We are a small firm that builds greenhouse machines to order, each for a single grower. Our tomato growers need flowers pollinated every few days. Bumblebees are banned in some regions and work poorly in hot spells, and people walking the rows with hand tools are hard to find. The growers also want to know how many flowers each row carries.

We need a self-driving pollination and scouting trolley. It runs along the heating pipes between two crop rows, finds and counts the flowers on both sides, and shakes each one enough to release its pollen, without stopping for it or harming the plant. At the end of a row, one person moves it to the next without lifting gear.

The air is warm and humid, with drips and crop spray. People work in the same rows. Our own workshop must be able to service it. It sells at a middle price: cost matters, but a breakdown in the flowering season matters more.

| Need | Target or limit |
|---|---|
| Volume | 20 a year |
| Pipe rails | 51 mm diameter, 425 mm between centres, tops 30 to 37 mm above the path |
| Length; width | 2.1 m; 1.05 m at most |
| Height | 2.7 m at most through doorways, 3.6 m at work |
| Mass | 250 kg at most |
| Flowers | in a band 0.4 m deep, anywhere from 1.8 to 2.6 m above the path, 0.3 to 0.55 m from the row's centre line |
| Rate | 100 flowers a minute, rolling at 0.4 m/s |
| Travel in a row | 0.75 m/s or more |
| Energy | 5 h at a mean 600 W, 25.6 V nominal to suit our chargers |
| Pull by hand | 300 N |
| Surroundings | 10 to 35 °C, electrics IP54 |
| People | stops from row speed before it touches anyone; emergency stops to ISO 13850 |

The designer's answer:

**What governs the design**

The trolley must be tall at work, short in doorways, and stand on a track only 425 mm wide. It must also shake a flower every 0.6 s while rolling. I take 203 kg as its estimated mass.

**Shaking flowers without stopping**

1. **Air pulses, not a vibrating finger.** A finger must touch every truss, can carry disease from plant to plant, and needs an arm that reaches into the crop. A 2 mm jet at 3 bar pushes with about 1 N (0.3 MPa × 3.1 mm²) and touches nothing.

2. **Eight jets, in four tiers on each side.** With one jet a side, the lift would have to follow every flower, and 170 mm takes it over 6 s. Four tiers at a pitch of 170 mm span 510 mm, more than the 0.4 m band.

3. **Each jet rides on a slide.** The carriage runs back as the trolley rolls forward, so the jet stays on its flower. The stroke is 330 mm, or 0.8 s at 0.4 m/s; five pulses at 15 Hz take 0.33 s. A NEMA 17 stepper on a 25 mm pulley pulls 35 N at most (0.45 N m / 12.7 mm). Bringing half a kilogram to 0.5 m/s in 0.05 s takes 5 N.

4. **Pan and tilt by sealed micro servos.** They turn ±60° and ±45°. The jet's push, 21 mm off the tilt axis, asks 0.02 N m of a servo rated at 0.4 N m. Ball bearings carry the fork and block beside the servos' horns.

5. **One camera per jet, looking outward and 35° ahead.** The hoods sit about 250 mm ahead of the foremost pan axes, which gives 0.6 s to find and aim at 0.4 m/s.

6. **Air made on board.** Five 16 ms pulses at 128 l/min use 0.17 l. The compressor gives 28 l/min at 8 bar, enough for about 160 flowers a minute. Two 10 l tanks level the demand.

**Tall in the row, short in the doorway**

7. **A telescopic mast.** A fixed mast with its top jets level at 2.6 m would stand 2.9 m tall and miss the doorway. This one moves 400 mm each way: 2.39 m lowered, 3.19 m raised.

8. **Square aluminium tubes, 90 and 70 mm, with 4 mm walls.** Eight acetal pads below and eight acetal screws in the collar guide the inner tube. Fully raised, they are still about 370 mm apart, so 0.1 mm of play gives about 1 mm at the top.

9. **A Tr20x4 screw, not a belt or rack.** It holds the head without a brake. The motor's 2.6 N m lifts about 1,350 N (2π × 2.6 × 0.33 / 0.004); head and inner mast weigh roughly 400 N. Equal gears put the motor beside the mast. Full travel takes 30 s.

**Pipe, path and the next row**

10. **Two diameters on each axle end.** A 90 mm flanged steel roller runs on the pipe, with a 140 mm floor wheel outside it. A 150 mm one would just touch the path beside a 30 mm pipe, and scrub. The radii differ by 25 mm, so the trolley rises 12 mm at most from path to pipe. Flanges reach 12.5 mm below the treads, with about 10 mm of play a side.

11. **One driven axle.** The 400 W motor and 12:30 chain give 180 rpm, or 0.85 m/s on the rollers. Rated torque is 20 N m, or 440 N at the pipe. Rolling needs about 40 N at 2% resistance, so grip is the limit. With half the trolley's weight on one floor wheel, the 25 mm axle sees about 84 MPa (996 N × 130 mm); stainless 304 yields at about 205. Fatigue at its keyways has still to be worked out.

12. **Casters let down by hand, not powered steering.** Steering would add motors for a move made once a row. A lever turns two eccentrics past centre, sets the rear on two casters and lifts the driven wheels about 12 mm. With half the weight there, the lever needs about 50 N before friction. Whether one person can then swing the trolley into the next row has to be tested.

**People in the row**

13. **Scanner first, bumper last.** From 0.85 m/s on wet pipe, at an assumed 0.4 m/s², the trolley runs 0.17 m before braking and 0.90 m after. A 1.5 m field leaves about 0.18 m ahead of the head's guard, which stands 0.25 m ahead of the scanner. The bumpers cover creeping at 0.1 m/s.

14. **Two contactors in series.** Either one alone cuts the drive and drops the brake. The computer stays on.

**Energy, damp and lines**

15. **Two 12.8 V, 150 Ah lithium iron phosphate batteries,** low in the frame: 3.84 kWh in 36 kg. A pair of 120 Ah would last 5.1 h only when new and drained fully. Lead-acid would add some 75 kg and break the mass limit.

16. **Sealed boxes.** The lids of the four large ones turn down over foam seals. Filtered fans pass 40 m³/h through the computer's box, so its 60 W warms the air by 4.5 K.

17. **Lines.** An air hose, two supply cables and a data line spiral six turns round the mast, held at both ends. An energy chain feeds each carriage.

**Making 20 a year**

- Chassis: sawn S235 tube and laser-cut plate, welded and painted. Closed tubes need vent holes.
- Boxes, but for the bought one on the mast: each folded from one blank, corners TIG-welded; stainless 304 on the frame, aluminium 5052 on the head, S235 for the console.
- Mast: tubes drilled in jigs; foot block and piston milled from 6061, collar from acetal.
- Head frame: sawn 20-series profile, with the cross and top bars' screw seats sunk to the core.
- Aiming units, hoods and small brackets: nylon PA12 sintered from powder. At 160 to 320 of each a year, moulds would not pay. Bearing seats are machined to size afterwards.
- Axles, rollers, eccentrics and nozzles: turned. Lift gears: hobbed from C45.
- Head guards: clear PET, bent hot.
- Bought: motors, servos, lead screw, guides, bearings, wheels, casters, tanks, compressor, valves, batteries, switchgear, cameras and computer.

**Assembly**

1. Weld and paint the chassis.
2. Fit the lower tank, drive, rear axle, chain and casters.
3. Fit the battery and power boxes; the upper tank and compressor come on their lid.
4. Build mast and head on trestles, lay the head's own belts and lines, and run the head there.
5. Hoist the mast onto its dowel and diamond pin, bolt it down, and add lift motor and gears.
6. Fit the measuring wheel, front axle, bumpers, console and mast box.
7. Lay the other lines, test the stops, and calibrate cameras to jets.

For service, the chassis's blade fuses lie behind a side cover. Slots tension chain and belts. With the lift at −340 mm, a key reaches the mast pads through holes in the outer tube, and the lowered nut is greased through another. Each aiming unit serves some 3,750 flowers in 5 h (100 / 8 × 300 min); an endurance run must show how long servos, valves and belts last, and which spares a season needs.

**Check against the brief**

| Target | Verdict |
|---|---|
| 20 a year | met: no piece needs a mould |
| Pipe rails | met: on a 30 mm pipe the floor wheels clear the path by 5 mm (30 + 45 − 70); the rise of 12 mm onto a 37 mm pipe has to be tested |
| Length 2.1 m | met, 1.83 m |
| Width 1.05 m | met, 0.93 m over the bumpers |
| Height 2.7 / 3.6 m | met, 2.39 / 3.19 m |
| Mass 250 kg | met by estimate, 203 kg before radars; to be weighed |
| Flower heights | met: level jets from 1.59 to 2.90 m |
| Flower distance | to be tested |
| 100 flowers a minute at 0.4 m/s | air supply met; aim, counting, fruit set and harm to the plants to be tested |
| 0.75 m/s | met, 0.85 m/s |
| 5 h at 600 W, 25.6 V | met when new, 6.4 h (3.84 kWh / 600 W). Not shown for an aged pair: 5.1 h at 80% capacity (3.84 kWh × 0.8 / 600 W) leaves 2% to spare. It has to be tested at 10 °C, and the capacity at which it is replaced set from that. The box takes cases of 330 × 172 × 215 mm at most, and a make of that size has still to be chosen |
| 300 N pull | posts under 20 MPa, where S235 yields at 235, and handle bar under 60 MPa; the console's 2 mm wall to be tested |
| 10 to 35 °C, IP54 | not shown: steppers, compressor, air valves, stop buttons and some other exposed parts are specified without an IP rating, and the steppers' built-in drivers are the weak spot. Makes to IP54, or covers, must be chosen; then the whole is to be tested |
| Stops before contact | missed for someone leaning in above the scanner; for feet on the path 0.18 m to spare by calculation, wet-pipe grip to be tested |
| ISO 13850 | not shown: there are stop buttons on the console and the far side. Whether the front and near side need their own, and the performance level, must be worked out; then to be tested |
| Middle price | not costed; parts and hours have to be priced before release |

Trade-offs, but for the first two, which are hazards still open:

- On the pipes, about 134 N sideways at the raised top starts to tip the trolley (203 × 9.81 × 0.2125 / 3.16). The track fixes this, so two skids a side, 440 mm from the middle, catch it. They hang 8 mm above the path when the wheels stand on it, and 20 mm on a 37 mm pipe, where they touch after a lean of 5° (20 / 227.5), or 0.28 m at the top. With the centre of gravity taken as 0.8 m up, it then takes about 230 N to push the trolley over (203 × 9.81 × 0.37 / 3.16). The ground there has to be tested; where the skids sink in, their shoes must be made larger. For row changes the head is lowered.
- The head's guard stands about 170 mm ahead of the front bumper, and the scanner sees only at shin height. Someone leaning into the row may go unseen. A safety radar at each end must watch the space above the scanner and stop the trolley, from at least 1.25 m ahead of its foremost part, as the scanner does (1.5 − 0.25); false stops for leaves have to be tested. Still to be worked out are a radar that tells people from leaves as it moves, its place, and a safety relay with more inputs, as all ten are taken.
- The outrigger is 0.92 m wide with its casters swivelled outward. Bumpers that cover only the floor wheels, 0.61 m wide, would leave its ends and the skids to the scanner alone, so both are 0.93 m wide, and the scanners' fields 1.04 m. A push at the end of the front one, 0.37 m outside its arms, has to be tested.
- Rails and cross bars shade the corners of each jet's range; the next tier, where there is one, takes those flowers. The lift must therefore set the tiers' 510 mm round the 0.4 m band, so that every flower lies between two.

**A tall trolley that can still tip or hit someone**

The radars are not in the model that follows. They hold up its release, and so does the test of the skids on a grower's own ground.

design.py (build123d, millimetres) builds the pieces and their assembly, and ends with product, the parts list, where each made piece names the folder of its shop programs. Its other words: bodies: what moves as one, the first standing still; joins: how the copies of a body hold; joints: a tree, each at 0 in the pose drawn; stops: copies that meet at the end of a range; loops: pins that close a linkage; couples: gears, screws, belts and cables; rolls: how it runs on the floor; springs: their two ends; cables: drawn only; order: each copy with the way it comes from, and how far; show: about six seconds of the product at work; along: threaded on before the wire is fixed; yearly: how many are made in a year; spec: the ratings, loads, sizes and flows of such a product; drives: what moves each axis; tools: tool points with their payload. Part 1 of 6:

FILE: design.py
"""Pollination and scouting trolley for tomato greenhouses: it rolls on the heating pipes, and eight aimed air jets shake the flowers that its cameras find."""

import math
from collections import defaultdict
from contextlib import contextmanager
from functools import cache, partial

from build123d import *


X, Y, Z = Vector(1, 0, 0), Vector(0, 1, 0), Vector(0, 0, 1)
SIDES, NEAR_FAR = (-1, 1), {-1: "near", 1: "far"}
CUT = Mode.SUBTRACT
PITCH = {2.5: 0.45, 3: 0.5, 4: 0.7, 5: 0.8, 6: 1, 8: 1.25, 10: 1.5, 12: 1.75}
G18, G14 = (9.73, 0.907), (13.16, 1.337)  # pipe threads G1/8 and G1/4: diameter, pitch
EDGE_BREAK, RELIEF_EDGE = 0.3, 7  # pieces too large for the tumbler have their cut edges brushed, but for the short ones in bend reliefs

# Frame
FRAME_L, FRAME_W, DECK = 1500, 460, 225
TUBE_W, TUBE_H, TUBE_WALL, TUBE_R = 25, 50, 3, 4
KEEL = DECK - TUBE_H
INNER_W = FRAME_W - 2 * TUBE_W
POST_X, POST_Y = -675, (INNER_W - TUBE_W) / 2
CROSS_X = (-447.5, 452.5)
OUTRIGGER, OUTRIGGER_L, OUTRIGGER_X, CASTER_Y = 40, 800, -440, 378
CASTER_D, CASTER_TRAIL, CASTER_H = 100, 32, 128  # raised, the casters hang 7 clear of the floor
SWING_PIVOT, SWING_Y, SWING_T, SWING_PLAY = (-28, 152), 140, 8, 1  # the outrigger swings down on two arms
LEVER_AT, LEVER_D, LEVER_Y, LEVER_L, LEVER_R, LEVER_SWING = (-350, 139), 20, 275, 250, 40, 158.5  # on the far side
CAM_D, CAM_THROW, CAM_ANGLE, CAM_HUB = 44, 8, 122, (52, 14)  # lowers the casters by 18, and ends 8 degrees past centre
SHAFT_BLOCK_T, SHAFT_BLOCK_FOOT, SHAFT_BLOCK_SCREWS = 20, 12, 56
HANGER_X, HANGER_W, HANGER_DROP, HANGER_T = (-285, -45, 257), 50, 47, 3
TRAY_LINE, TRAY_W = [(-466, 97), (-494, 97), (-536, 143), (-664, 143)], 46  # carries the near leads from under the outrigger, 14 clear of the pipe roller's flange
TRAY_TIES, TRAY_SLOT_Y = [(-477, 97), (-552, 143), (-644, 143)], -180
TANK_DECK_X, TANK_DECK_T = (POST_X + TUBE_H / 2, CROSS_X[0] - TUBE_W / 2), 6  # plates under the tank and the mast
FOOT_PLATE_X, PLATE_T = (CROSS_X[1] + TUBE_W / 2, FRAME_L / 2 - TUBE_W), 8
BEARER_W, BEARER_T, BOX_FLOOR = 40, 6, 184
SKID_X, SKID_Y, SKID_Z, SKID_W, SKID_T = (-680, 630), 440, 8, 40, 5  # catch the trolley if it tips on the pipes; they hang 8 clear of the floor

# Running gear
WHEEL_D, WHEEL_W, WHEEL_Y = 140, 40, 250  # 5 clear of the path on the lowest pipes
AXLE_Z, REAR_X, FRONT_X = WHEEL_D / 2, -575, 695
AXLE_D, AXLE_L = 25, 581  # the hub caps seat on its ends, and leave the wheels 0.5 of float
ROLLER_D, ROLLER_FLANGE_D, ROLLER_FLANGE_Y = 90, 115, (176, 184)  # for 51 mm pipe rails at a track of 425
HUB_CAP_D, HUB_CAP_T = 32, 6
BEARING_Y, BEARING_BOLTS, BEARING_FLANGE_T, BEARING_L = 156, 99, 11, 34
KEY_W, KEY_H, KEY_SINK = 8, 7, 4  # DIN 6885
WHEEL_KEY, ROLLER_KEY, SPROCKET_KEY = (237, 90), (220, 56), (84, 24)  # middle along the axle, length
CHAIN_PITCH, CHAIN_Y, TEETH_MOTOR, TEETH_AXLE = 9.525, 94, 12, 30  # ISO 606 06B-1
MOTOR_X, MOTOR_Z, MOTOR_FACE_Y, MOTOR_BOLTS = -525, 165, 76, 50
MOTOR_BRACKET_T, MOTOR_BRACKET_SCREWS = 5, [(-25, 44), (25, 44)]
BRAKE_PIVOT, BRAKE_LEVER_L, BRAKE_SWING = 196, 187, 10  # the hand release, behind the motor's face
GUARD_T, GUARD_SCREWS = 2, ((POST_X + 5, CHAIN_Y, DECK - TUBE_W), (-479, CHAIN_Y, 112))  # chain guard
GUARD_Y, GUARD_PATH = (-28, 22), [(-62, -26), (-30, -56), (34, -56)]  # about the chain and the axle
ODOMETER_PIVOT, ODOMETER_Y, ODOMETER_D = (592, 78), -200, 100
ODOMETER_ARM, ODOMETER_TAIL, ODOMETER_GAP, ODOMETER_T = (-82, ODOMETER_D / 2 - ODOMETER_PIVOT[1]), (18.5, 22), 51, 3
ODOMETER_SENSOR, ODOMETER_PAD_T = (-56, -19), 4
BUMPER_W, BUMPER_X, BUMPER_T, BUMPER_Y = 930, 777, 2, {1: 95, -1: 190}  # as wide as the casters swivelled outward, and the skids
BUMPER_LINE = [(1, 122), (1, 136), (37, 124), (53, 70), (41.5, 66.6)]  # outward from BUMPER_X; the lower edge is turned in
BUMPER_PIVOT, BUMPER_SWING, BUMPER_STOP = (-30, 158), 22, (28, -86)  # the lower edge gives 39; radius and angle of the stop screw
BUMPER_BRACKET_T, BUMPER_ARM_Y, BUMPER_SWITCH_AT = 4, -18, (-2, 83)
HINGE_FLOAT, HINGE_WASHER_T = 3, 2.5  # each arm has this room on both sides for what welding leaves; two washers on one pivot place the bumper
BUMPER_HINGE_Y = BUMPER_ARM_Y - HINGE_FLOAT
SPRING_X, SPRING_Z, SPRING_D, SPRING_WIRE, SPRING_COILS, SPRING_FREE = (-64, -14), 104, 20, 1.8, 8, 62  # 23 N each at rest, twice what the bumper's weight asks
RANGE_SENSOR, RANGE_SCREWS = (32, 48, 40), 64  # under each end tube
MOUNT_D, MOUNT_H = 20, 25  # rubber buffers
SONAR_AT = ((-630, -30), (560, 125))  # each with a free cone down to the floor

# Boxes: length, width, height, sheet
BATTERY_BOX, BATTERY_BOX_X = (422, 406, 238, 1.5), -222
POWER_BOX, POWER_BOX_X = (358, 406, 238, 1.5), 178
CONSOLE, CONSOLE_X, CONSOLE_Z = (215, 420, 83, 2), -597.5, 708
COMPUTER_BOX, COMPUTER_BOX_X = (335, 366, 96, 1.5), 137.5
VALVE_BOX, VALVE_BOX_X = (325, 366, 88, 1.5), 517.5
LID_T, LID_SKIRT, LID_RELIEF = 2, 12, 0.5  # the skirts' bends stop short of each other at the corners
LIP, LIP_SCREW, LID_INSET = 20, 10, 12
SEAM_GAP = 0.3  # of the sheet's thickness, at a box's corners as it is folded; the weld fills it and the broken edges beside it
SEAL_T, SEAL_GAP = 3, 2  # foam tape under lids and covers, squeezed by a third
LID_Z = BOX_FLOOR + BATTERY_BOX[2] + SEAL_GAP + LID_T
COVER, COVER_Z, COVER_SCREWS, COVER_WINDOW = (234, 168), 320, (214, 148), (190, 124)
COVER_X = {BATTERY_BOX_X: -291, POWER_BOX_X: 229}
BATTERY, BATTERY_X, BATTERY_Y, BATTERY_POSTS = (330, 172, 215), -211, (-78, 96), (135, 52)
STRAP_T, STRAP_W, STRAP_SCREW = 2, 30, 183
PAD_T, PAD_GAP, PAD_X = 5, 3.3, 140  # foam under the straps, squeezed by a third
BEARER_X = (BATTERY_X - STRAP_SCREW, BATTERY_X + STRAP_SCREW, POWER_BOX_X - 144, POWER_BOX_X + 144)
ISOLATOR_AT, CONTROLLER_SCREWS = (-404, -60), [(x, z) for x in (-80, 0, 80) for z in (-41, 41)]
CONTROLLER = (172, 94, 28)
GEAR_PLATE_T = 6
# Switchgear on the gear plate: middles, body, screw spacing along y; the fuses lie right behind the side cover
SWITCHGEAR = {"Contactor": ([(-71, 150), (-134, 150)], (60, 50, 75), 66), "Pre-charge unit": ([(-138, 30)], (45, 70, 45), 86), "Safety relay": ([(-15, 145)], (45, 70, 95), 86),
              "Fuse block": ([(50, -30)], (85, 110, 40), 126), "Compressor relay": ([(70, 150)], (45, 45, 45), 61), "Lift driver": ([(-70, 20)], (75, 100, 32), 116)}
POWER_BOX_ENTRIES, BOX_PASSAGE = [(-70, -150), (70, -150)], (-176, 66)  # in the floor; between the two boxes
MAST_ENTRIES = [(-120, 70), (-70, 70), (150, 120)]  # y and height in the power box's front wall
GROMMET_HOLE, GROMMET_BORE = 36, 30
# Sealed cable entries: the place and diameter of each line in them
ENTRIES = {"Rear entry": [(0, 8, 11), (-10, 1, 6), (-6, -9, 6), (10, 1, 4), (6, -9, 5), (0, -3, 4)], "Front entry": [(7, 0, 4), (-5, 4, 5)], "Board entry": [(5, 6, 6), (-5, 0, 6), (4, -7, 4)],
           "Lift entry": [(0, 0, 7)], "Spiral entry": [(-3, -9, 6), (-6, 5, 9), (7, 6, 7), (8, -6, 4)],
           "Tier entry": [(*(round(9 * f(math.radians(72 * k)), 1) for f in (math.cos, math.sin)), 6 if k < 4 else 5) for k in range(5)], "Head entry": [(4, -4, 9), (-6, 6, 6)]}
FAR_STOP_AT, SOUNDER_AT, CHARGE_AT, REGULATOR_AT, REGULATOR_SCREWS = (0, 170), (60, 170), (120, 170), (50, 195), 30
HOSE_CLIP_X = (-370, -80)  # on the battery box's far wall
HANDLE_D, HANDLE_W, HANDLE_OUT, HANDLE_R, HANDLE_Z = 16, 300, 55, 32, 48
HANDLE_STRIP = (5, 370, 40)  # spreads a pull on the handle over the wall
STOP_AT, KEY_AT, BUTTONS_AT = (55, 0), (-55, 0), [(0, -110), (0, -60), (0, 110)]  # on top of the console
BUTTON_HOLE = 22.5  # IEC 60947-5-1

# Air
TANK_D, TANK_L, TANK_DISH, TANK_RISE, TANK_FEET = 185, 410, 32, 111, (144, 220)
TANK_AT = ((-545, DECK), (88, LID_Z))
TANK_PORTS, TANK_PORT_Y = [(0, 45), (-40, 0), (40, 0), (0, -55), (0, 0)], 207
ELBOW_RISE, ELBOW_L, DECK_WAY, DECK_WAY_D = 12, 24, (-505, 184), 22  # the hoses lie along the far wall, inside the frame's width
COMPRESSOR_X, COMPRESSOR_FEET, COMPRESSOR_RISE = 290, (90, 170), 57

# Mast
MAST_X, MAST, MAST_WALL, MAST_TOP = 535, 90, 4, 1519
INNER, INNER_TOP = 70, 2665
LIFT = 400  # each way
FOOT_H, FOOT_BOLTS, FOOT_BORE, FOOT_BEARING = 100, 56, 24, (15, 35, 15.9)
GUTTER_Z, FOOT_BOSS, FOOT_SEAL = 90, 44, (20, 30, 7)  # the screw leaves the foot block through a sealed boss, 10 above the drained floor round it
DRAIN_D, DRAINS = 8, 54
FOOT_DOWELS, DOWEL, DOWEL_OUT, LIFT_PILOT = 60, (6, 16), 7, 25  # they set the gears' centres
DIAMOND_D, DIAMOND_OUT, DIAMOND_LAND, DIAMOND_FLANK = 5.94, 6, 1.5, 30  # the far pin's relieved head enters after the dowel, and takes up 0.11 each way in the holes' distance
DIAMOND_SHANK = 6.02  # p6, pressed into the foot block's H7 hole
FOOT_SCREWS = [(Y, 20), (-Y, 20), (X, 35), (-X, 35), (X, 80), (-X, 80)]
NUT_FLANGE, NUT_BODY, NUT_BOLTS = (55, 12), (32, 32), 31  # Tr20x4 flange nut
PISTON_Z, PISTON_H, SPIGOT_H = DECK + FOOT_H + LIFT + NUT_FLANGE[1], 36, 30
SCREW_D, SCREW_LEAD = 20, 4
SCREW_TOP = PISTON_Z + NUT_BODY[1] + LIFT
COLLAR, COLLAR_H, COLLAR_SKIRT, COLLAR_SCREWS = 102, 40, 24, 40
GLIDE, GLIDE_PLAY, COLLAR_GLIDES, JAM_L = (8, 10), 0.1, 40, 6  # acetal screws in the collar, set to the inner tube and each locked by a second screw
GLIDE_PAD, PISTON_GLIDES, PISTON_GLIDE_Z = (13.9, 5, 6), 54, (11, 25)  # acetal pads in the piston, each on a set screw whose key passes through it
SETTING_LIFT = -340  # here the pads stand behind key holes in the outer tube, clear of the lift motor
WIPER, WIPER_R, WIPER_T, WIPER_SEAT, WIPER_GRIP = 88, 12, 2, 1.7, 0.3  # sheds the water that runs down the inner tube
WIPER_PLATE_T, WIPER_SCREWS = 2, 88
MAST_SENSOR_Z = [PISTON_Z + PISTON_H / 2 + way * (LIFT - 10) for way in SIDES]
GEAR_MODULE, GEAR_TEETH, GEAR_FACE, GEAR_HUB, GEAR_BORE, GEAR_Z = 2, 50, 14, (32, 22), 15, 184
LIFT_MOTOR_X, LIFT_MOTOR_Z, LIFT_MOTOR_BOLTS = MAST_X + GEAR_MODULE * GEAR_TEETH, 335, 52
GEAR_GUARD_X, GEAR_GUARD_L, GEAR_GUARD_SCREWS = 585, 216, (120, 164)
# Clips of the spiral's hose, power cable, computer line and data line: diameter, seat, the way off the mast, the way of the tab
LOWER_CLIPS = [(d, Vector(MAST_X - MAST / 2, y, 560), -X, Y * tab) for d, y, tab in ((10, 28, -1), (9, -7, 1), (7, -31, 1))]
UPPER_CLIPS = [(10, Vector(MAST_X, -INNER / 2, 1975), -Y, Z), *((d, Vector(MAST_X - INNER / 2, y, 2018), -X, Y) for d, y in ((9, -22), (7, 2))), (7, Vector(MAST_X - INNER / 2, 26, 2000), -X, -Y)]
JUNCTION, JUNCTION_Z, JUNCTION_WALL, JUNCTION_LID_T = (255, 135, 84), 646, 3, 6
JUNCTION_SCREWS, JUNCTION_MOUNTS = (215, 95), (36, 90)
JUNCTION_GLANDS = [(-60 + 24 * k, -1) for k in range(6)] + [(x, 1) for x in (20, -75, -30, 66, 92)]
GLAND_DEPTH, SERVICE_SOCKET = 50, (84, -1)  # the computer's network port, within reach from the floor
DATA_TERMINAL, DATA_TERMINAL_X = (24, 50, 18), 88  # here the spiral's data line parts into bus and network
BOARD, BOARD_RISE = (130, 90, 1.6), 10
BOARD_SCREWS = [(x, y) for x in (-60, 0, 60) for y in (-40, 40)]
PLUGS = {"supply": [(-58, 22)], "servo supply": [(43, 38)], "switched": [(-58, -22)], "bus": [(-45, 38), (-31, 38)], "steppers": [(-15, 37)],
         "carriage": [(49, y) for y in (-27, -11, 5, 21)], "sensor": [(x, -39) for x in (-48, -36, -24, -12, 12, 24)]}

# Head
TIERS, TIER_Z, TIER_PITCH = 4, 2075, 170
RAIL_X, RAIL_Y, PROFILE = (95, 660), 170, 20  # 20 series, slot 6
RAIL_Z = [TIER_Z + k * TIER_PITCH for k in range(TIERS)]
TOP_BAR_X, TOP_BAR_Z = (-30, 680), 2662
HEAD_DECK = TOP_BAR_Z + PROFILE / 2
CROSS_BAR_X, CROSS_BAR_SCREWS = [MAST_X + way * (INNER + PROFILE) / 2 for way in SIDES], 44
CROSS_BAR_Z = [z + 1.5 * PROFILE for z in RAIL_Z] + [TOP_BAR_Z - PROFILE]
COUNTERBORE = (10.5, 6.5)  # through the slot's lips, so that screw and washer seat on the profile's core
LINK_X, LINK_T = 452, 3
UPRIGHT_X, UPRIGHT_Z, UPRIGHT_T, UPRIGHT_SCREW_X = (630, 716), 1980, 4, 642
PULLEY_X, IDLER_X, BELT_Z, PULLEY_D, BELT_W, BELT_T = 690, 67, -12.5, 25, 6, 1.4  # GT2, 40 teeth
PULLEY_TURN = 80  # of belt for each turn
STEPPER_BOLTS = 31  # NEMA 17
GUIDE_X, GUIDE_Z, GUIDE_SCREW_X, STOP_X = (175, 575), -10, (305, 445), (185, 565)  # MGN9
CARRIAGE_X, BLOCK_L, BLOCK_SCREWS, STOP_L = 530, 40, (16, 15), 10
SLIDE = [STOP_X[0] + (STOP_L + BLOCK_L) / 2 - CARRIAGE_X, STOP_X[1] - (STOP_L + BLOCK_L) / 2 - CARRIAGE_X]
CARRIAGE_T, CARRIAGE_Y, SHELF_Z, SHELF_Y = 3, 20, 13, 76
PAN_AT, VALVE_AT, VALVE_SCREWS = (42, 37), (-26, 52), 28  # the aiming unit stands as near to the crop as the rail allows
PLUG_BLOCK_AT, PLUG_PITCH, PLUG_BLOCK_SCREWS = (-50, 51), 12, 24
LOOP_X, LOOP_R, LOOP_H, LOOP_W = 176, 38, 12.5, 23  # the energy chain: tip of its bend, radius, height, width
LOOP_Y, LOOP_SEAT, LOOP_ARM_X, LOOP_ARM_SCREWS = 91, 7.5, -72, (56, 70)  # it runs inboard of the jets
LOOP_Z = [PROFILE - LOOP_SEAT - drop for drop in (0, 2 * LOOP_R)]
STANDOFF_L, STANDOFF_Z = 25, [UPRIGHT_Z + 118 + k * TIER_PITCH for k in range(TIERS)]
PULLEY_COVER_X, PULLEY_COVER_T = (662, 712), 2
CLEAR_T, SPACER_X, SPACER_D, SPACER_L = 3, 176, 14, 17
FRONT_GUARD_Z, REAR_GUARD_Z = (1915, 2690), (2000, 2740)
REAR_GUARD_SCREWS = [(SPACER_X, z + PROFILE / 2) for z in RAIL_Z] + [(TOP_BAR_X[0] + 20, TOP_BAR_Z)]
CAMERA, CAMERA_YAW, CAMERA_Z, CAMERA_BACK = (76, 80, 78), 35, -50, 116  # hood: across, high, deep; its place along the bow
BOW_T, BOW_H, BOW_Z, BOW_KNEE, BOW_SCREW_X = 3, 40, -60, 724, (684, 704)
CAMERA_SCREWS, FACE_SCREWS, FACE_T, LENS_Z = 44, 56, 6, 10
CAMERA_BAR, CAMERA_BAR_SCREWS, CAMERA_FEET = (30, 10, 70), 16, (10, 30)  # carries the camera, and leads its heat into the bow
MANIFOLD, MANIFOLD_GALLERY, MANIFOLD_PITCH = (25, 116, 30), 14, 13
PANEL, PANEL_SCREWS, GLAND_PLATE_AT, FAN_PANEL_AT = (184, 78), (168, 62), (6, 47.5), (6, 43)  # on the near walls of the two top boxes
GLAND_WINDOW = (152, 60)
COMPUTER_GLANDS = [(41 * (k - 1.5), z) for z in (15.5, -15.5) for k in range(4)]
COMPUTER_REAR_GLANDS = [(-90, 50), (-40, 50), (30, 50)]
ANTENNA_AT, ANTENNA_H = (-110, 70), 20  # on the computer's lid
COMPUTER_SCREWS, CONVERTER_AT, CONVERTER_SCREWS = (140, 100), (-95, 60), 100
FAN_AT, FAN_BOLTS = (-32, 46), 50
COMPUTER_FANS, COMPUTER_OUTLETS, VALVE_OUTLET_X = (-25, 55), (-110, -30), -60  # in the far walls, and between the two boxes
HEAD_FUSES, HEAD_FUSES_AT, HEAD_FUSES_SCREWS = (56, 64, 30), (-98, -120), 44
SOCKETS = [(x, z) for x in (38, 65) for z in (57, 29)]
BOARDS_AT, VALVE_BOX_ENTRIES = [(20, -80), (20, 80)], [(128, -60), (128, 60), (-125, -60)]
TOP_BOX_SCREWS = 240

# Aiming unit: z down from the carriage's shelf
SERVO, SERVO_OFFSET, SERVO_SCREWS = (12, 23, 26), 5.5, 28
PAN_PLATE, PAN_SCREWS, PAN_HOUSING_D, PAN_HUB_D = 61, 52, 43, 29
PAN_PEGS, PEG_D = 37, 3  # they set the unit's aim on the carriage
PAN_SERVO_Z, PAN_BEARING_Z = -27, -33.5
FORK_TOP, TILT_Z, CHEEK_W, CHEEK_X, CHEEK_SCREWS = -42, -80, 28, (17, 24), [(-8, -47), (8, -47)]
BLOCK_X, BLOCK_BACK, NOZZLE_Z, NOZZLE_SEAT, NOZZLE_TIP = 16, 33, -21, 14, -22
SERVO_LEAD_X = 14  # where the tilt servo's lead leaves the block
BLOCK_PANEL, BLOCK_SEAM, LACING_SCREW = (16, 31.5, -17, 5), (2.5, 1.2), (25, -6)  # on the block's side: a raised panel, the width and depth of the seam round it, and the screw that the lead is laced to
PAN_RANGE, TILT_RANGE = 60, 45  # the jet is free within 55 of pan from 25 down to 40 up; steeper flowers are the next tier's

STEEL, STAINLESS, ALU_SHEET, ALU, ALU_PROFILE = "mild steel S235", "stainless steel 304", "aluminium 5052-H32", "aluminium 6061-T6", "aluminium 6063-T6"
SHAFT_STEEL = "structural steel S355"
FRAME_GREY, BOX_GREY, WHITE, BLACK, SILVER = "#8e9599 paint", "#c3cdc6 paint", "#dfe8ec paint", "#1c1c1e plastic", "aluminium"


# ---------------------------------------------------------------- Features
# Across axis "x" a sketch is drawn in (y, z), across "y" in (x, z), across "z" in (x, y).
AXES = {"x": X, "y": Y, "z": Z}
PLANES = {"x": Plane.YZ, "y": Plane.XZ, "z": Plane.XY}
PIECES = {}


def made(name, material, finish, **more):
    def register(function):
        PIECES[name] = {"folder": function.__name__.removeprefix("make_"), "material": material, "finish": finish, **more}
        return cache(function)
    return register


def bought(name, article, finish, **more):
    def register(function):
        PIECES[name] = {"bought": article, "finish": finish, **more}
        return cache(function)
    return register


def span(length, middle=0):
    return (middle - length / 2, middle + length / 2)


def grid(across, along, middle=(0, 0)):
    return [(u, v) for u in span(across, middle[0]) for v in span(along, middle[1])]


def polar(radius, degrees):
    return (radius * math.cos(math.radians(degrees)), radius * math.sin(math.radians(degrees)))


def outline(points):
    """A polygon; a third number rounds that corner."""
    with BuildSketch() as sketch:
        Polygon(*[p[:2] for p in points], align=None)
        for u, v, radius in (p for p in points if len(p) > 2):
            fillet(sketch.vertices().sort_by_distance((u, v, 0))[0], radius)
    return sketch.sketch


def rectangle(u, v, radius=0):
    with BuildSketch() as sketch:
        with Locations((sum(u) / 2, sum(v) / 2)):
            RectangleRounded(abs(u[1] - u[0]), abs(v[1] - v[0]), radius) if radius else Rectangle(abs(u[1] - u[0]), abs(v[1] - v[0]))
    return sketch.sketch


def circles(d, centres):
    with BuildSketch() as sketch:
        with Locations(*centres):
            Circle(d / 2)
    return sketch.sketch


def slots(length, width, centres, angle=0):
    with BuildSketch() as sketch:
        with Locations(*centres):
            SlotOverall(length, width, rotation=angle)
    return sketch.sketch


def wrap(a, ra, b, rb):
    """The outline that a taut band takes round two circles."""
    heading = math.degrees(math.atan2(b[1] - a[1], b[0] - a[0]))
    lean = math.degrees(math.acos((ra - rb) / math.dist(a, b)))
    on = lambda centre, radius, turn: Vector(centre) + Vector(polar(radius, heading + turn))
    with BuildSketch() as sketch:
        with BuildLine():
            ThreePointArc(on(a, ra, lean), on(a, ra, 180), on(a, ra, -lean))
            Line(on(a, ra, -lean), on(b, rb, -lean))
            ThreePointArc(on(b, rb, -lean), on(b, rb, 0), on(b, rb, lean))
            Line(on(b, rb, lean), on(a, ra, lean))
        make_face()
    return sketch.sketch


def prism(axis, sketch, between, mode=Mode.ADD):
    low, high = sorted(between)
    extrude(Pos(AXES[axis] * low) * (PLANES[axis] * sketch), high - low, dir=AXES[axis], mode=mode)


def slab(x, y, z, radius=0, mode=Mode.ADD):
    prism("z", rectangle(x, y, radius), z, mode)


def rod(axis, d, between, centres=((0, 0),), mode=Mode.ADD):
    prism(axis, circles(d, centres), between, mode)


def bore(axis, d, between, centres=((0, 0),)):
    rod(axis, d, between, centres, CUT)


def hexagon(axis, flats, between, centre=(0, 0), mode=Mode.ADD):
    prism(axis, outline([(centre[0] + u, centre[1] + v) for u, v in (polar(flats / math.sqrt(3), 60 * k) for k in range(6))]), between, mode)


def spun(profile, way=Z, at=(0, 0, 0), mode=Mode.ADD):
    """Revolves (radius, height) corners about the line through at."""
    frame = Plane(at, z_dir=way)
    revolve(frame * (Plane.XZ * outline(profile)), Axis(at, way), mode=mode)


def hollow_section(axis, w, h, wall, between, radius=TUBE_R):
    prism(axis, rectangle(span(w), span(h), radius), between)
    prism(axis, rectangle(span(w - 2 * wall), span(h - 2 * wall), radius - wall), between, CUT)


def bent(axis, line, t, between, radius=None):
    """Sheet of thickness t whose middle follows line, with one inside radius at every bend."""
    radius, points, faces = radius or t, [Vector(p) for p in line], []
    ways = [(b - a).normalized() for a, b in zip(points, points[1:])]
    for side in SIDES:
        face = []
        for point, before, after in zip(points, ways[:1] + ways, ways + ways[-1:]):
            corner = point + Z.cross(before + after) * (side * t / 2 / (1 + before.dot(after)))
            turn = before.cross(after).Z * side
            face.append((corner.X, corner.Y) if abs(turn) < 1e-9 else (corner.X, corner.Y, radius + t * (turn < 0)))
        faces.append(face)
    prism(axis, outline(faces[0] + faces[1][::-1]), between)


def tray(size, lips="y"):
    """An open box folded from one sheet. Two walls end in inward lips for the lid; the other two close over their ends, and the corners are welded tight."""
    length, width, height, t = size
    along, across, other = (length, width, "x") if lips == "y" else (width, length, "y")
    wall, end = (across - t) / 2, (along - t) / 2
    bent(other, [(-wall, 3 * t), (-wall, t / 2), (wall, t / 2), (wall, 3 * t)], t, span(along - 4 * t))
    bent(lips, [(-end, height), (-end, t / 2), (end, t / 2), (end, height)], t, span(across - 4 * t))
    for side in SIDES:
        bent(other, [(side * (across / 2 - LIP), height - t / 2), (side * wall, height - t / 2), (side * wall, 2 * t)], t, span(along - 2 * t * (1 + SEAM_GAP)))
        prism(other, rectangle(span(across), (2 * t, height)), span(t, side * end))


def lid_screws(size, lips="y"):
    along, across = size[:2] if lips == "y" else size[1::-1]
    points = [(u, v) for u in (0, *span(along - 2 * LID_INSET)) for v in span(across - 2 * LIP_SCREW)]
    return points if lips == "y" else [p[::-1] for p in points]


def lid(size, lips="y"):
    """Its edges are turned down over the box, so that water drips off outside the seal."""
    t = LID_T
    for axis, along, across in (("x", *size[:2]), ("y", *size[1::-1])):
        wall = across / 2 + 1.5 * t
        bent(axis, [(-wall, t - LID_SKIRT), (-wall, t / 2), (wall, t / 2), (wall, t - LID_SKIRT)], t, span(along - 2 * LID_RELIEF))
    bore("z", 4.5, (0, t), lid_screws(size, lips))


def break_edges(part):
    """Chamfers the square outside edges along a sheet piece's outline and windows. A piece that isn't dressed is as the laser and the brake leave it."""
    faces, square = defaultdict(list), []
    for face in part.faces():
        for edge in face.edges():
            faces[edge].append(face)
    for edge, pair in faces.items():
        if len(pair) == 2 and edge.length > RELIEF_EDGE and not edge.is_closed:
            a, b = (face.normal_at(edge @ 0.5) for face in pair)
            if a.dot(b) < 0.5 and not part.part.is_inside(edge @ 0.5 + (a - b) * 0.05):
                square.append(edge)
    chamfer(square, EDGE_BREAK)


def break_ends(part):
    """Chamfers both sawn ends of a section that runs along x."""
    first, *_, last = part.faces().sort_by(Axis.X)
    chamfer(first.edges() + last.edges(), EDGE_BREAK)


def hole(at, along, d, depth):
    return {"at": list(at), "along": list(along), "d": d, "depth": depth}


def tapped(at, along, size, depth):
    """A thread, full to depth, in a hole drilled three pitches deeper; size is a metric diameter, or (diameter, pitch)."""
    d, pitch = size if isinstance(size, tuple) else (size, PITCH[size])
    return {**hole(at, along, round(d - pitch, 1), depth + 3 * pitch), "tap": d, "pitch": pitch, "tap_depth": depth}


def reamed(at, along, d, depth):
    return {**hole(at, along, d - (0.2 if d < 10 else 0.5), depth), "ream": d}


def drilled(holes):
    for h in holes:
        r, depth = h["d"] / 2, h["depth"]
        mouth = [(h["tap"] / 2, 0), (h["tap"] / 2, h["tap_depth"]), (r, h["tap_depth"])] if "tap" in h else [(r, 0)]
        if "ream" in h:
            mouth = [(h["ream"] / 2, 0), (h["ream"] / 2, depth - 0.5), (r, depth - 0.5)]
        if "countersink" in h:
            mouth = [(h["countersink"] / 2, 0), (r, h["countersink"] / 2 - r)]
        spun([(0, 0), *mouth, (r, depth), (0, depth + 0.6 * r)], h["along"], h["at"], CUT)


def thread(size, start, end, male=False):
    d, pitch = size if isinstance(size, tuple) else (size, PITCH[size])
    return {"male": male, "d": d, "pitch": pitch, "from": list(start), "to": list(end)}


def threads_of(holes):
    return [thread((h["tap"], h["pitch"]), h["at"], Vector(h["at"]) + Vector(h["along"]) * h["tap_depth"]) for h in holes]


def keyed_bore(d, key, depth, between):
    """A bore along z, with a DIN 6885 keyway on the +x side."""
    bore("z", d, between)
    slab((0, d / 2 + depth), span(key), between, mode=CUT)


# ---------------------------------------------------------------- Standard parts
def hex_socket(flats, top, depth):
    hexagon("z", flats, (top - depth, top), mode=CUT)


def shank(d, length):
    tip = min(0.12 * d, 0.6)
    return [(0, -length), (d / 2 - tip, -length), (d / 2, tip - length), (d / 2, 0)]


KEY_FLATS = {2.5: 2, 3: 2.5, 4: 3, 5: 4, 6: 5, 8: 6, 10: 8}


@cache
def make_cap_screw(d, length):
    head = {2.5: 4.5, 3: 5.5, 4: 7, 5: 8.5, 6: 10, 8: 13, 10: 16}[d] / 2
    with BuildPart() as part:
        spun([*shank(d, length), (head, 0), (head, 0.9 * d), (0.9 * head, d), (0, d)])
        hex_socket(KEY_FLATS[d], d, 0.55 * d)
    return part.part


@cache
def make_button_screw(d, length):
    head, high = {3: 5.7, 4: 7.6, 5: 9.5, 6: 10.5, 8: 14}[d] / 2, 0.55 * d
    with BuildPart() as part:
        spun([*shank(d, length), (head, 0), (head, 0.15 * high), (0.9 * head, 0.4 * high), (0.42 * head, high), (0, high)])
        hex_socket(0.6 * d, high, 0.6 * high)
    return part.part


@cache
def make_countersunk_screw(d, length):
    head = 1.12 * d
    with BuildPart() as part:
        spun([*shank(d, length)[:-1], (d / 2, d / 2 - head), (head, 0), (0, 0)])
        hex_socket(0.6 * d, 0, 0.44 * d)
    return part.part


@cache
def make_hex_bolt(d, length):
    flats, high = {8: (13, 5.3), 10: (16, 6.4)}[d]
    with BuildPart() as part:
        spun([*shank(d, length), (0, 0)])
        hexagon("z", flats, (0, high))
    return part.part


@cache
def make_set_screw(d, length):
    with BuildPart() as part:
        spun([*shank(d, length), (0, 0)])
        hex_socket(d / 2, 0, 0.39 * length)
    return part.part


@cache
def make_tapping_screw(d, length):
    head, high = 0.95 * d, 0.83 * d
    with BuildPart() as part:
        spun([(0, -length), (0.1 * d, -length), (d / 2, 0.8 * d - length), (d / 2, 0), (head, 0), (head, 0.58 * high), (0.66 * head, high), (0, high)])
        slab(span(d), span(0.2 * d), (0.46 * high, high), mode=CUT)
        slab(span(0.2 * d), span(d), (0.46 * high, high), mode=CUT)
    return part.part


@cache
def make_lock_nut(d):
    flats, body, high = {4: (7, 3.2, 5), 5: (8, 4.7, 6.2), 6: (10, 5.2, 7), 8: (13, 6.8, 9.2), 10: (16, 8.4, 11.4)}[d]
    with BuildPart() as part:
        hexagon("z", flats, (0, body))
        spun([(0, body), (0.47 * flats, body), (0.4 * flats, high), (0, high)])
        bore("z", d, (0, high))
    return part.part


@cache
def make_thin_nut(d, _pitch):
    with BuildPart() as part:
        hexagon("z", 13, (0, d / 2))
        bore("z", d, (0, d / 2))
    return part.part


WASHER_T = {4: 0.8, 5: 1}


@cache
def make_washer(d):
    with BuildPart() as part:
        ring(d + 0.3, d + 5, (0, WASHER_T[d]))
    return part.part


STANDARD = {"Cap screw": "ISO4762", "Button screw": "ISO7380", "Countersunk screw": "ISO10642", "Hex bolt": "ISO4017", "Set screw": "ISO4026",
            "Tapping screw": "TAPPING", "Lock nut": "ISO10511", "Thin nut": "ISO4035", "Washer": "ISO7089"}
SEALED_HOLE, RIVET_HOLE = 6, 7


def ring(inside, outside, between):
    rod("z", outside, between)
    bore("z", inside, between)


def rivet_hole(at, along, wall):
    return {**hole(at, along, RIVET_HOLE, wall + 2), "countersink": RIVET_HOLE + 3}


@bought("Rivet nut", "blind rivet nut M5, countersunk head, hole 7, grip 2 to 4.5", "stainless steel", material=STAINLESS, grams=2, threads=[thread(5, (0, 0, -4), (0, 0, -11))])
def make_rivet_nut():
    r = RIVET_HOLE / 2
    with BuildPart() as part:
        spun([(2.8, -0.2), (r + 1.3, -0.2), (r, -1.5), (r, -11), (2.5, -11), (2.5, -4), (2.8, -4)])
    return part.part


@bought("Sealed nut", "closed-end blind rivet nut M4 with a sealing head 2 high, hole 6, grip 0.5 to 2.5", "stainless steel", material=STAINLESS, grams=2, threads=[thread(4, (0, 0, SEAL_GAP), (0, 0, -8))])
def make_sealed_nut():
    r = SEALED_HOLE / 2
    with BuildPart() as part:  # the lid seats on its head; without the bulge that is drawn up behind the wall
        spun([(2, SEAL_GAP), (4.5, SEAL_GAP), (4.5, 0), (r, 0), (r, -10), (0, -10), (0, -8), (2, -8)])
    return part.part


SHOULDER = {6: (8, 13, 3.1, 9), 8: (11, 16, 3.8, 11)}  # DIN 923: shoulder, head, its height, thread length
SHOULDER_PLAY = 0.2


@cache
def make_shoulder_screw(d, grip):
    """Seats by its shoulder on z = 0, and leaves a piece of thickness grip free to turn."""
    (shoulder, head, high, length), top = SHOULDER[d], grip + SHOULDER_PLAY
    with BuildPart() as part:
        spun([*shank(d, length), (shoulder / 2, 0), (shoulder / 2, top), (head / 2, top), (head / 2, top + high, 1), (0, top + high)])
        slab(span(head), span(0.25 * d), (top + high / 2, top + high), mode=CUT)
    return part.part


@bought("Dowel", "ISO2338 {}x{}".format(*DOWEL), "steel")
def make_dowel():
    r, length = DOWEL[0] / 2, DOWEL[1]
    with BuildPart() as part:
        spun([(0, 0), (r - 0.6, 0), (r, 0.6), (r, length - 0.6), (r - 0.6, length), (0, length)])
    return part.part


DOWEL_IN = DOWEL[1] - DOWEL_OUT


@bought("Diamond pin", f"hardened diamond locating pin, shank {DOWEL[0]} p6 and {DOWEL_IN} long, head {DIAMOND_D} and {DIAMOND_OUT} long, lands {DIAMOND_LAND} wide", "steel", material="stainless steel 420", grams=3)
def make_diamond_pin():
    """The shank stands on z = 0. The head below it bears along x only, on its two lands."""
    r, head, slope = DIAMOND_SHANK / 2, DIAMOND_D / 2, math.tan(math.radians(DIAMOND_FLANK))
    ridge = DIAMOND_LAND / 2 + slope * math.sqrt(head ** 2 - (DIAMOND_LAND / 2) ** 2)
    with BuildPart() as part:
        spun([(0, -DIAMOND_OUT), (head - 0.6, -DIAMOND_OUT), (head, 0.6 - DIAMOND_OUT), (head, 0), (r, 0), (r, DOWEL_IN - 0.6), (r - 0.6, DOWEL_IN), (0, DOWEL_IN)])
        for side in SIDES:
            flanks = [(-r, ridge - slope * r), (0, ridge), (r, ridge - slope * r), (r, 2 * r), (-r, 2 * r)]
            prism("z", outline([(side * x, side * y) for x, y in flanks]), (-DIAMOND_OUT, 0), CUT)
    return part.part


CLIP_T, CLIP_SCREW = 2, 12


@cache
def make_cable_clip(d):
    """Holds a line that runs along y."""
    r = d / 2 + CLIP_T
    with BuildPart() as part:
        rod("y", 2 * r, span(12), [(0, r)])
        slab((0, CLIP_SCREW + 5), span(12), (0, CLIP_T))
        bore("y", d, span(12), [(0, r)])
        bore("z", 4.5, (0, CLIP_T), [(CLIP_SCREW, 0)])
    return part.part


def key(width, height, length):
    prism("z", slots(length, width, [(0, 0)]), (0, height))


# ---------------------------------------------------------------- Welded chassis
def vent(x, z):
    """Lets the air out of a closed tube as it is welded and stoved."""
    return hole((x, 0, z), Z, 4, TUBE_WALL + 2)


def mitred_tube(length):
    """The mitres' tips are broken square to the seam, so that two tubes meet in a chamfered corner."""
    tip, side = length / 2, TUBE_W / 2
    scrap = [(tip - EDGE_BREAK, -side), (tip, -side), (tip, side), (tip - TUBE_W, side), (tip - EDGE_BREAK / 2, EDGE_BREAK / 2 - side)]
    hollow_section("x", TUBE_W, TUBE_H, TUBE_WALL, span(length))
    for end in SIDES:
        prism("z", outline([(end * x, y) for x, y in scrap][::end]), span(TUBE_H), CUT)


TUBE_VENT = [vent(0, -TUBE_H / 2)]
SIDE_TUBE_HOLES = [rivet_hole((end * x, 0, -TUBE_H / 2), Z, TUBE_WALL) for end in SIDES for x in span(SHAFT_BLOCK_SCREWS, LEVER_AT[0])]  # the front pair stays open and drains it
END_TUBE_HOLES = [rivet_hole((x, 0, -TUBE_H / 2), Z, TUBE_WALL) for x in span(RANGE_SCREWS)]


@made("Side tube", STEEL, FRAME_GREY)
def make_side_tube():
    with BuildPart() as part:
        mitred_tube(FRAME_L)
        drilled(SIDE_TUBE_HOLES)
    return part.part


@made("End tube", STEEL, FRAME_GREY)
def make_end_tube():
    with BuildPart() as part:
        mitred_tube(FRAME_W)
        drilled(END_TUBE_HOLES)
    return part.part


@made("Cross tube", STEEL, FRAME_GREY)
def make_cross_tube():
    with BuildPart() as part:
        hollow_section("x", TUBE_W, TUBE_H, TUBE_WALL, span(INNER_W))
        drilled(TUBE_VENT)
    return part.part


POST_BEAM_HOLES = [vent(0, -TUBE_W / 2), rivet_hole((CHAIN_Y, POST_X - GUARD_SCREWS[0][0], -TUBE_W / 2), Z, TUBE_WALL)]


@made("Post beam", STEEL, FRAME_GREY)
def make_post_beam():
    with BuildPart() as part:
        hollow_section("x", TUBE_H, TUBE_W, TUBE_WALL, span(INNER_W))
        drilled(POST_BEAM_HOLES)
    return part.part


POST_H, POST_EXIT, POST_WAY, CONSOLE_WAY = CONSOLE_Z - DECK, 40, 22, 14
POST_HOLES = [hole((0, TUBE_W / 2, POST_EXIT), -Y, POST_WAY, TUBE_WALL + 2)]  # the console's cable leaves here


@made("Post", STEEL, FRAME_GREY)
def make_post():
    with BuildPart() as part:
        hollow_section("z", TUBE_H, TUBE_W, TUBE_WALL, (0, POST_H))
        drilled(POST_HOLES)
    return part.part


SOCKET_WAY = 25  # lets a socket down onto the caster's nut
OUTRIGGER_HOLES = [hole((side * CASTER_Y, 0, -way * OUTRIGGER / 2), Z * way, d, TUBE_WALL + 2) for side in SIDES for way, d in ((1, 10.5), (-1, SOCKET_WAY))]


@made("Outrigger", STEEL, FRAME_GREY)
def make_outrigger():
    with BuildPart() as part:
        hollow_section("x", OUTRIGGER, OUTRIGGER, TUBE_WALL, span(OUTRIGGER_L))
        drilled(OUTRIGGER_HOLES)
        break_ends(part)
    return part.part


@bought("Hole cap", "snap-in blanking cap for a 25 mm hole in a 3 mm wall", "#8e9599 plastic", material="LDPE", grams=2)
def make_hole_cap():
    r = SOCKET_WAY / 2
    with BuildPart() as part:
        spun([(0, 0), (r - 1.3, 0), (r - 1.3, -7), (r - 0.6, -7), (r + 0.4, -3.6), (r - 0.1, -3.1), (r - 0.1, 0), (r + 1.5, 0), (r + 0.5, 1), (0, 1)])
        prism("z", slots(SOCKET_WAY + 2, 3, [(0, 0)]), (-7, 0), CUT)
        prism("z", slots(SOCKET_WAY + 2, 3, [(0, 0)], 90), (-7, 0), CUT)
    return part.part


CAM_CENTRE = Vector(LEVER_AT) + Vector(polar(CAM_THROW, CAM_ANGLE))


@made("Swing arm", STEEL, FRAME_GREY)
def make_swing_arm(dressed=True):
    """Drawn about its pivot; the eccentric works in the slot."""
    end, (x, z, _) = OUTRIGGER_X + OUTRIGGER / 2 - SWING_PIVOT[0], CAM_CENTRE - Vector(SWING_PIVOT)
    with BuildPart() as part:
        prism("z", outline([(12, -12, 10), (12, 12, 10), (x + 30, 24, 40), (x - 30, 24, 20), (end, 18), (end, -12), (x - 22, -38, 30), (x + 26, -38, 30), (x + 70, -18, 40)]), (0, SWING_T))
        prism("z", slots(CAM_D + 14, CAM_D + 0.3, [(x + 1, z)]), (0, SWING_T), CUT)
        bore("z", SHOULDER[8][0] + 0.3, (0, SWING_T))
        if dressed:
            break_edges(part)
    return part.part


ARM_LUG_HOLES = [tapped((0, 0, SWING_T), -Z, 8, SWING_T + 3)]


@made("Arm lug", STEEL, FRAME_GREY)
def make_arm_lug():
    top = BOX_FLOOR - BEARER_T - SWING_PIVOT[1]
    with BuildPart() as part:
        prism("z", outline([(-18, top), (-13, -13, 10), (13, -13, 10), (18, top)]), (0, SWING_T))
        drilled(ARM_LUG_HOLES)
    return part.part


SHAFT_BORE, CAM_PIN = 20.25, (5, 36)
SHAFT_BLOCK_HOLES = [hole((0, 0, SHAFT_BLOCK_T), -Z, SHAFT_BORE, SHAFT_BLOCK_T + 2),
                     *(hole((x, KEEL - LEVER_AT[1], SHAFT_BLOCK_T / 2), -Y, 5.5, SHAFT_BLOCK_FOOT + 2) for x in span(SHAFT_BLOCK_SCREWS))]


def shaft_block_blank():
    top, foot = KEEL - LEVER_AT[1], SHAFT_BLOCK_SCREWS / 2 + 10
    half = [(18, -18, 17), (18, top - SHAFT_BLOCK_FOOT, 3), (foot, top - SHAFT_BLOCK_FOOT), (foot, top)]
    with BuildPart() as part:
        prism("z", outline(half + [(-p[0], *p[1:]) for p in half[::-1]]), (0, SHAFT_BLOCK_T))
    return part.part


@made("Shaft block", "acetal (POM)", BLACK)
def make_shaft_block():
    with BuildPart() as part:
        add(shaft_block_blank())
        drilled(SHAFT_BLOCK_HOLES)
    return part.part


CAM_ROOM = 1.5  # between each eccentric's hub and its arm, for what welding leaves
CAM_Y, CAM_L = SWING_Y - SWING_T / 2 - CAM_ROOM, SWING_T + 2 * CAM_ROOM + 2  # its hub guides the arm from inside
CAM_PROFILE = [(CAM_HUB[0] / 2 - 0.5, -CAM_HUB[1]), (CAM_HUB[0] / 2, 0.5 - CAM_HUB[1]), (CAM_HUB[0] / 2, 0), (CAM_D / 2, 0), (CAM_D / 2, CAM_L - 0.8), (CAM_D / 2 - 0.8, CAM_L)]
CAM_HOLES = [hole((-CAM_THROW, 0, CAM_L), -Z, SHAFT_BORE, CAM_L + CAM_HUB[1] + 2), hole((-CAM_HUB[0] / 2, 0, -CAM_HUB[1] / 2), X, CAM_PIN[0], CAM_HUB[0] + 2)]


@made("Eccentric", "brass C360", "brass")
def make_eccentric():
    with BuildPart() as part:
        spun([(0, -CAM_HUB[1]), *CAM_PROFILE, (0, CAM_L)])
        drilled(CAM_HOLES)
    return part.part


@bought("Spring pin", "slotted spring pin ISO 8752 {} x {}".format(*CAM_PIN), "stainless steel", material="stainless spring steel 301", grams=3.5)
def make_spring_pin():
    with BuildPart() as part:
        ring(CAM_PIN[0] - 2, CAM_PIN[0], span(CAM_PIN[1] - 1))
    return part.part


CAM_WAY = Vector(1, 0, 0).rotate(Axis.Y, -CAM_ANGLE)
LEVER_END = -FRAME_W / 2
LEVER_HOLES = [hole(Y * side * (CAM_Y - CAM_HUB[1] / 2) + CAM_WAY * LEVER_D / 2, -CAM_WAY, CAM_PIN[0], LEVER_D + 2) for side in SIDES]


@made("Caster lever", SHAFT_STEEL, "zinc steel")
def make_caster_lever():
    """The eccentrics' shaft, bent into its own handle."""
    with BuildPart() as part:
        with BuildLine() as path:
            FilletPolyline((0, LEVER_END), (0, LEVER_Y), (LEVER_L, LEVER_Y), radius=LEVER_R)
        with BuildSketch(Plane((0, LEVER_END, 0), z_dir=Y)):
            Circle(LEVER_D / 2)
        sweep(path=path.line)
        drilled(LEVER_HOLES)
    return part.part


@bought("Lever grip", "push-on grip for a 20 mm bar, 100 long", "black rubber", material="rubber EPDM", grams=35)
def make_lever_grip():
    r = LEVER_D / 2
    with BuildPart() as part:
        spun([(0, 0), (r - 0.3, 0), (r - 0.3, -96), (r + 3, -96), (r + 4, -50), (r + 3, 4, 4), (0, 4)])
    return part.part


BEARER_HOLES = [tapped((y, 0, BEARER_T / 2), -Z, 6, BEARER_T + 2) for y in BATTERY_Y]


@made("Bearer", STEEL, FRAME_GREY)
def make_bearer():
    with BuildPart() as part:
        slab(span(INNER_W), span(BEARER_W), span(BEARER_T))
        drilled(BEARER_HOLES)
    return part.part


SONAR_THREAD, SWITCH_THREAD, SENSOR_THREAD = (18, 1), (12, 1), (8, 1)
TANK_DECK_MID, FOOT_PLATE_MID = sum(TANK_DECK_X) / 2, sum(FOOT_PLATE_X) / 2

TANK_DECK_HOLES = [*(tapped((MOTOR_X + x - TANK_DECK_MID, MOTOR_FACE_Y + y, 0), -Z, 6, TANK_DECK_T + 2) for x, y in MOTOR_BRACKET_SCREWS),
                   tapped((SONAR_AT[0][0] - TANK_DECK_MID, SONAR_AT[0][1], 0), -Z, SONAR_THREAD, TANK_DECK_T + 3)]


@made("Tank deck", STEEL, FRAME_GREY)
def make_tank_deck(dressed=True):
    with BuildPart() as part:
        slab(span(TANK_DECK_X[1] - TANK_DECK_X[0]), span(INNER_W), (-TANK_DECK_T, 0))
        bore("z", 6.6, (-TANK_DECK_T, 0), grid(*TANK_FEET, (TANK_AT[0][0] - TANK_DECK_MID, 0)))
        bore("z", DECK_WAY_D, (-TANK_DECK_T, 0), [(DECK_WAY[0] - TANK_DECK_MID, DECK_WAY[1])])
        drilled(TANK_DECK_HOLES)
        if dressed:
            break_edges(part)
    return part.part


FOOT_PLATE_HOLES = [*(tapped((x - FOOT_PLATE_MID, y, 0), -Z, 5, PLATE_T + 2) for x, y in grid(*GEAR_GUARD_SCREWS, (GEAR_GUARD_X, 0))),
                    tapped((SONAR_AT[1][0] - FOOT_PLATE_MID, SONAR_AT[1][1], 0), -Z, SONAR_THREAD, PLATE_T + 3),
                    *(reamed((MAST_X - FOOT_PLATE_MID, y, 0), -Z, DOWEL[0], PLATE_T + 3) for y in span(FOOT_DOWELS)),
                    reamed((LIFT_MOTOR_X - FOOT_PLATE_MID, 0, 0), -Z, LIFT_PILOT, PLATE_T + 3)]


@made("Foot plate", STEEL, FRAME_GREY)
def make_foot_plate(dressed=True):
    through, mast, motor = (-PLATE_T, 0), (MAST_X - FOOT_PLATE_MID, 0), (LIFT_MOTOR_X - FOOT_PLATE_MID, 0)
    with BuildPart() as part:
        slab(span(FOOT_PLATE_X[1] - FOOT_PLATE_X[0]), span(INNER_W), through)
        bore("z", 28, through, [mast])
        bore("z", 11, through, grid(FOOT_BOLTS, FOOT_BOLTS, mast))
        bore("z", 6.6, through, grid(LIFT_MOTOR_BOLTS, LIFT_MOTOR_BOLTS, motor))
        drilled(FOOT_PLATE_HOLES)
        if dressed:
            break_edges(part)
    return part.part


def axle_plate(top):
    """Drawn about the axle, which rises into the open slot with its bearings on."""
    prism("z", outline([(-67, -20, 10), (-21, -28, 3), (-21, 22, 20), (21, 22, 20), (21, -28, 3), (67, -20, 10), *top]), (0, PLATE_T))
    bore("z", 11, (0, PLATE_T), [(x, 0) for x in span(BEARING_BOLTS)])


@made("Rear axle plate", STEEL, FRAME_GREY)
def make_rear_axle_plate():
    top, cross = DECK - TANK_DECK_T - AXLE_Z, TANK_DECK_X[1] - REAR_X
    with BuildPart() as part:
        axle_plate([(67, 40, 20), (cross, 104), (cross, top), (-55, top), (-55, 45, 20), (-67, 20, 20)])
    return part.part


@made("Front axle plate", STEEL, FRAME_GREY)
def make_front_axle_plate():
    top, tube = DECK - PLATE_T - AXLE_Z, FOOT_PLATE_X[1] - FRONT_X
    with BuildPart() as part:
        axle_plate([(67, 20, 20), (48, 50, 20), (48, KEEL - AXLE_Z), (tube, KEEL - AXLE_Z), (tube, top), (-67, top)])
    return part.part


@made("Cable hanger", STEEL, FRAME_GREY)
def make_cable_hanger():
    with BuildPart() as part:
        floor = HANGER_T / 2 - HANGER_DROP
        bent("x", [(0, 0), (0, floor), (62, floor), (62, -22)], HANGER_T, span(HANGER_W))
    return part.part


TRAY_Y = (-BEARING_Y - PLATE_T - TRAY_W, -BEARING_Y - PLATE_T)


@made("Cable tray", STEEL, FRAME_GREY)
def make_cable_tray():
    """Stands out from the near axle plate; a tie goes through each slot and round the outer edge."""
    with BuildPart() as part:
        bent("y", TRAY_LINE, HANGER_T, TRAY_Y, 4 * HANGER_T)
        for x, z in TRAY_TIES:
            prism("z", slots(10, 4, [(x, TRAY_SLOT_Y)]), span(HANGER_T, z), CUT)
    return part.part


GUARD_LUG_T, GUARD_LUG_X = 4, 11
GUARD_LUG_HOLES = [tapped((0, 0, 0), Z, 5, GUARD_LUG_T + 2)]


@made("Guard lug", STEEL, FRAME_GREY)
def make_guard_lug():
    """Hangs from the tank deck, and closes the chain guard toward the outrigger."""
    t, top = GUARD_LUG_T, DECK - TANK_DECK_T - GUARD_SCREWS[1][2]
    with BuildPart() as part:
        bent("y", [(-6, t / 2), (GUARD_LUG_X, t / 2), (GUARD_LUG_X, top)], t, (GUARD_Y[0] + 2, 10.5))
        drilled(GUARD_LUG_HOLES)
    return part.part


def bumper_stop(turn=0):
    return tuple(Vector(BUMPER_PIVOT) + Vector(polar(BUMPER_STOP[0], BUMPER_STOP[1] + turn)))[:2]


BUMPER_BRACKET_HOLES = [*(tapped((x, BUMPER_HINGE_Y, z), -Y, size, BUMPER_BRACKET_T + 3) for (x, z), size in ((BUMPER_PIVOT, 6), (bumper_stop(), 6), (BUMPER_SWITCH_AT, SWITCH_THREAD))),
                        tapped((SPRING_X[0], 0, SPRING_Z), -X, 8, BUMPER_BRACKET_T + 3)]


@made("Bumper bracket", STEEL, FRAME_GREY)
def make_bumper_bracket():
    """Drawn like the bumper, with the spring's axis on y = 0."""
    t, (low, high) = BUMPER_BRACKET_T, span(24, SPRING_Z)
    seat, wall = SPRING_X[0] - t / 2, BUMPER_HINGE_Y - t / 2
    with BuildPart() as part:
        bent("z", [(seat, 13), (seat, wall), (-50, wall)], t, (low, high))
        prism("y", outline([(-54, KEEL), (-54, low), (-22, low, 6), (-13, 71, 6), (10, 71, 8), (10, 94, 8), (-19, 106, 6), (-19, KEEL)]), span(t, wall))
        drilled(BUMPER_BRACKET_HOLES)
    return part.part


@made("Odometer pad", STEEL, FRAME_GREY)
def make_odometer_pad():
    with BuildPart() as part:
        slab((-78, 20), (-29, 32), (-ODOMETER_PAD_T, 0), 4)
    return part.part


ODOMETER_POST_Z = (-18, KEEL - ODOMETER_PAD_T - ODOMETER_PIVOT[1])
ODOMETER_POST_HOLES = [hole((0, -TUBE_H / 2, 0), Y, 12.3, TUBE_H + 2)]


@made("Odometer post", STEEL, FRAME_GREY)
def make_odometer_post():
    with BuildPart() as part:
        hollow_section("z", TUBE_W, TUBE_H, TUBE_WALL, ODOMETER_POST_Z)
        drilled(ODOMETER_POST_HOLES)
    return part.part


@made("Skid arm", STEEL, FRAME_GREY)
def make_skid_arm():
    """Drawn outward from the side tube's face; it stands on its shoe."""
    reach, half, foot = SKID_Y - FRAME_W / 2, SKID_W / 2, SKID_Z + SKID_T
    low, high = KEEL + TUBE_R + 1, DECK - TUBE_R - 1
    with BuildPart() as part:
        prism("x", outline([(0, low), (reach - half, low, 20), (reach - half, foot), (reach + half, foot), (reach + half, high, 30), (0, high)]), span(PLATE_T))
    return part.part


@made("Skid shoe", STEEL, FRAME_GREY)
def make_skid_shoe():
    """Its ends are turned up, to ride over what lies on the ground."""
    t = SKID_T
    with BuildPart() as part:
        bent("y", [(-70, 30), (-45, t / 2), (45, t / 2), (70, 30)], t, span(SKID_W))
    return part.part


CONSOLE_HOLES = [hole((x, y, CONSOLE[2]), -Z, SEALED_HOLE, CONSOLE[3] + 2) for x, y in lid_screws(CONSOLE)]


@made("Console", STEEL, WHITE)
def make_console(dressed=True):
    with BuildPart() as part:
        tray(CONSOLE)
        bore("z", CONSOLE_WAY, (0, CONSOLE[3]), [(POST_X - CONSOLE_X, -POST_Y)])
        bore("x", 9, span(8, -CONSOLE[0] / 2), [(y, HANDLE_Z) for y in span(HANDLE_W)])
        drilled(CONSOLE_HOLES)
        if dressed:
            break_edges(part)
    return part.part


@made("Console lid", ALU_SHEET, WHITE)
def make_console_lid(dressed=True):
    with BuildPart() as part:
        slab(span(CONSOLE[0]), span(CONSOLE[1]), (0, LID_T), 2)
        bore("z", 4.5, (0, LID_T), lid_screws(CONSOLE))
        bore("z", BUTTON_HOLE, (0, LID_T), [STOP_AT, KEY_AT, *BUTTONS_AT])
        if dressed:
            break_edges(part)
    return part.part


HANDLE_HOLES = [tapped((0, y, 0), -X, 8, 16) for y in span(HANDLE_W)]


@made("Handle", STEEL, WHITE)
def make_handle():
    with BuildPart() as part:
        with BuildLine() as path:
            FilletPolyline((0, -HANDLE_W / 2), (-HANDLE_OUT, -HANDLE_W / 2), (-HANDLE_OUT, HANDLE_W / 2), (0, HANDLE_W / 2), radius=HANDLE_R)
        with BuildSketch(Plane((0, -HANDLE_W / 2, 0), z_dir=-X)):
            Circle(HANDLE_D / 2)
        sweep(path=path.line)
        drilled(HANDLE_HOLES)
    return part.part


HANDLE_STRIP_HOLES = [hole((HANDLE_STRIP[0] / 2, y, 0), -X, 9, HANDLE_STRIP[0] + 2) for y in span(HANDLE_W)]


@made("Handle strip", STEEL, "zinc steel")
def make_handle_strip():
    with BuildPart() as part:
        slab(span(HANDLE_STRIP[0]), span(HANDLE_STRIP[1]), span(HANDLE_STRIP[2]))
        drilled(HANDLE_STRIP_HOLES)
    return part.part
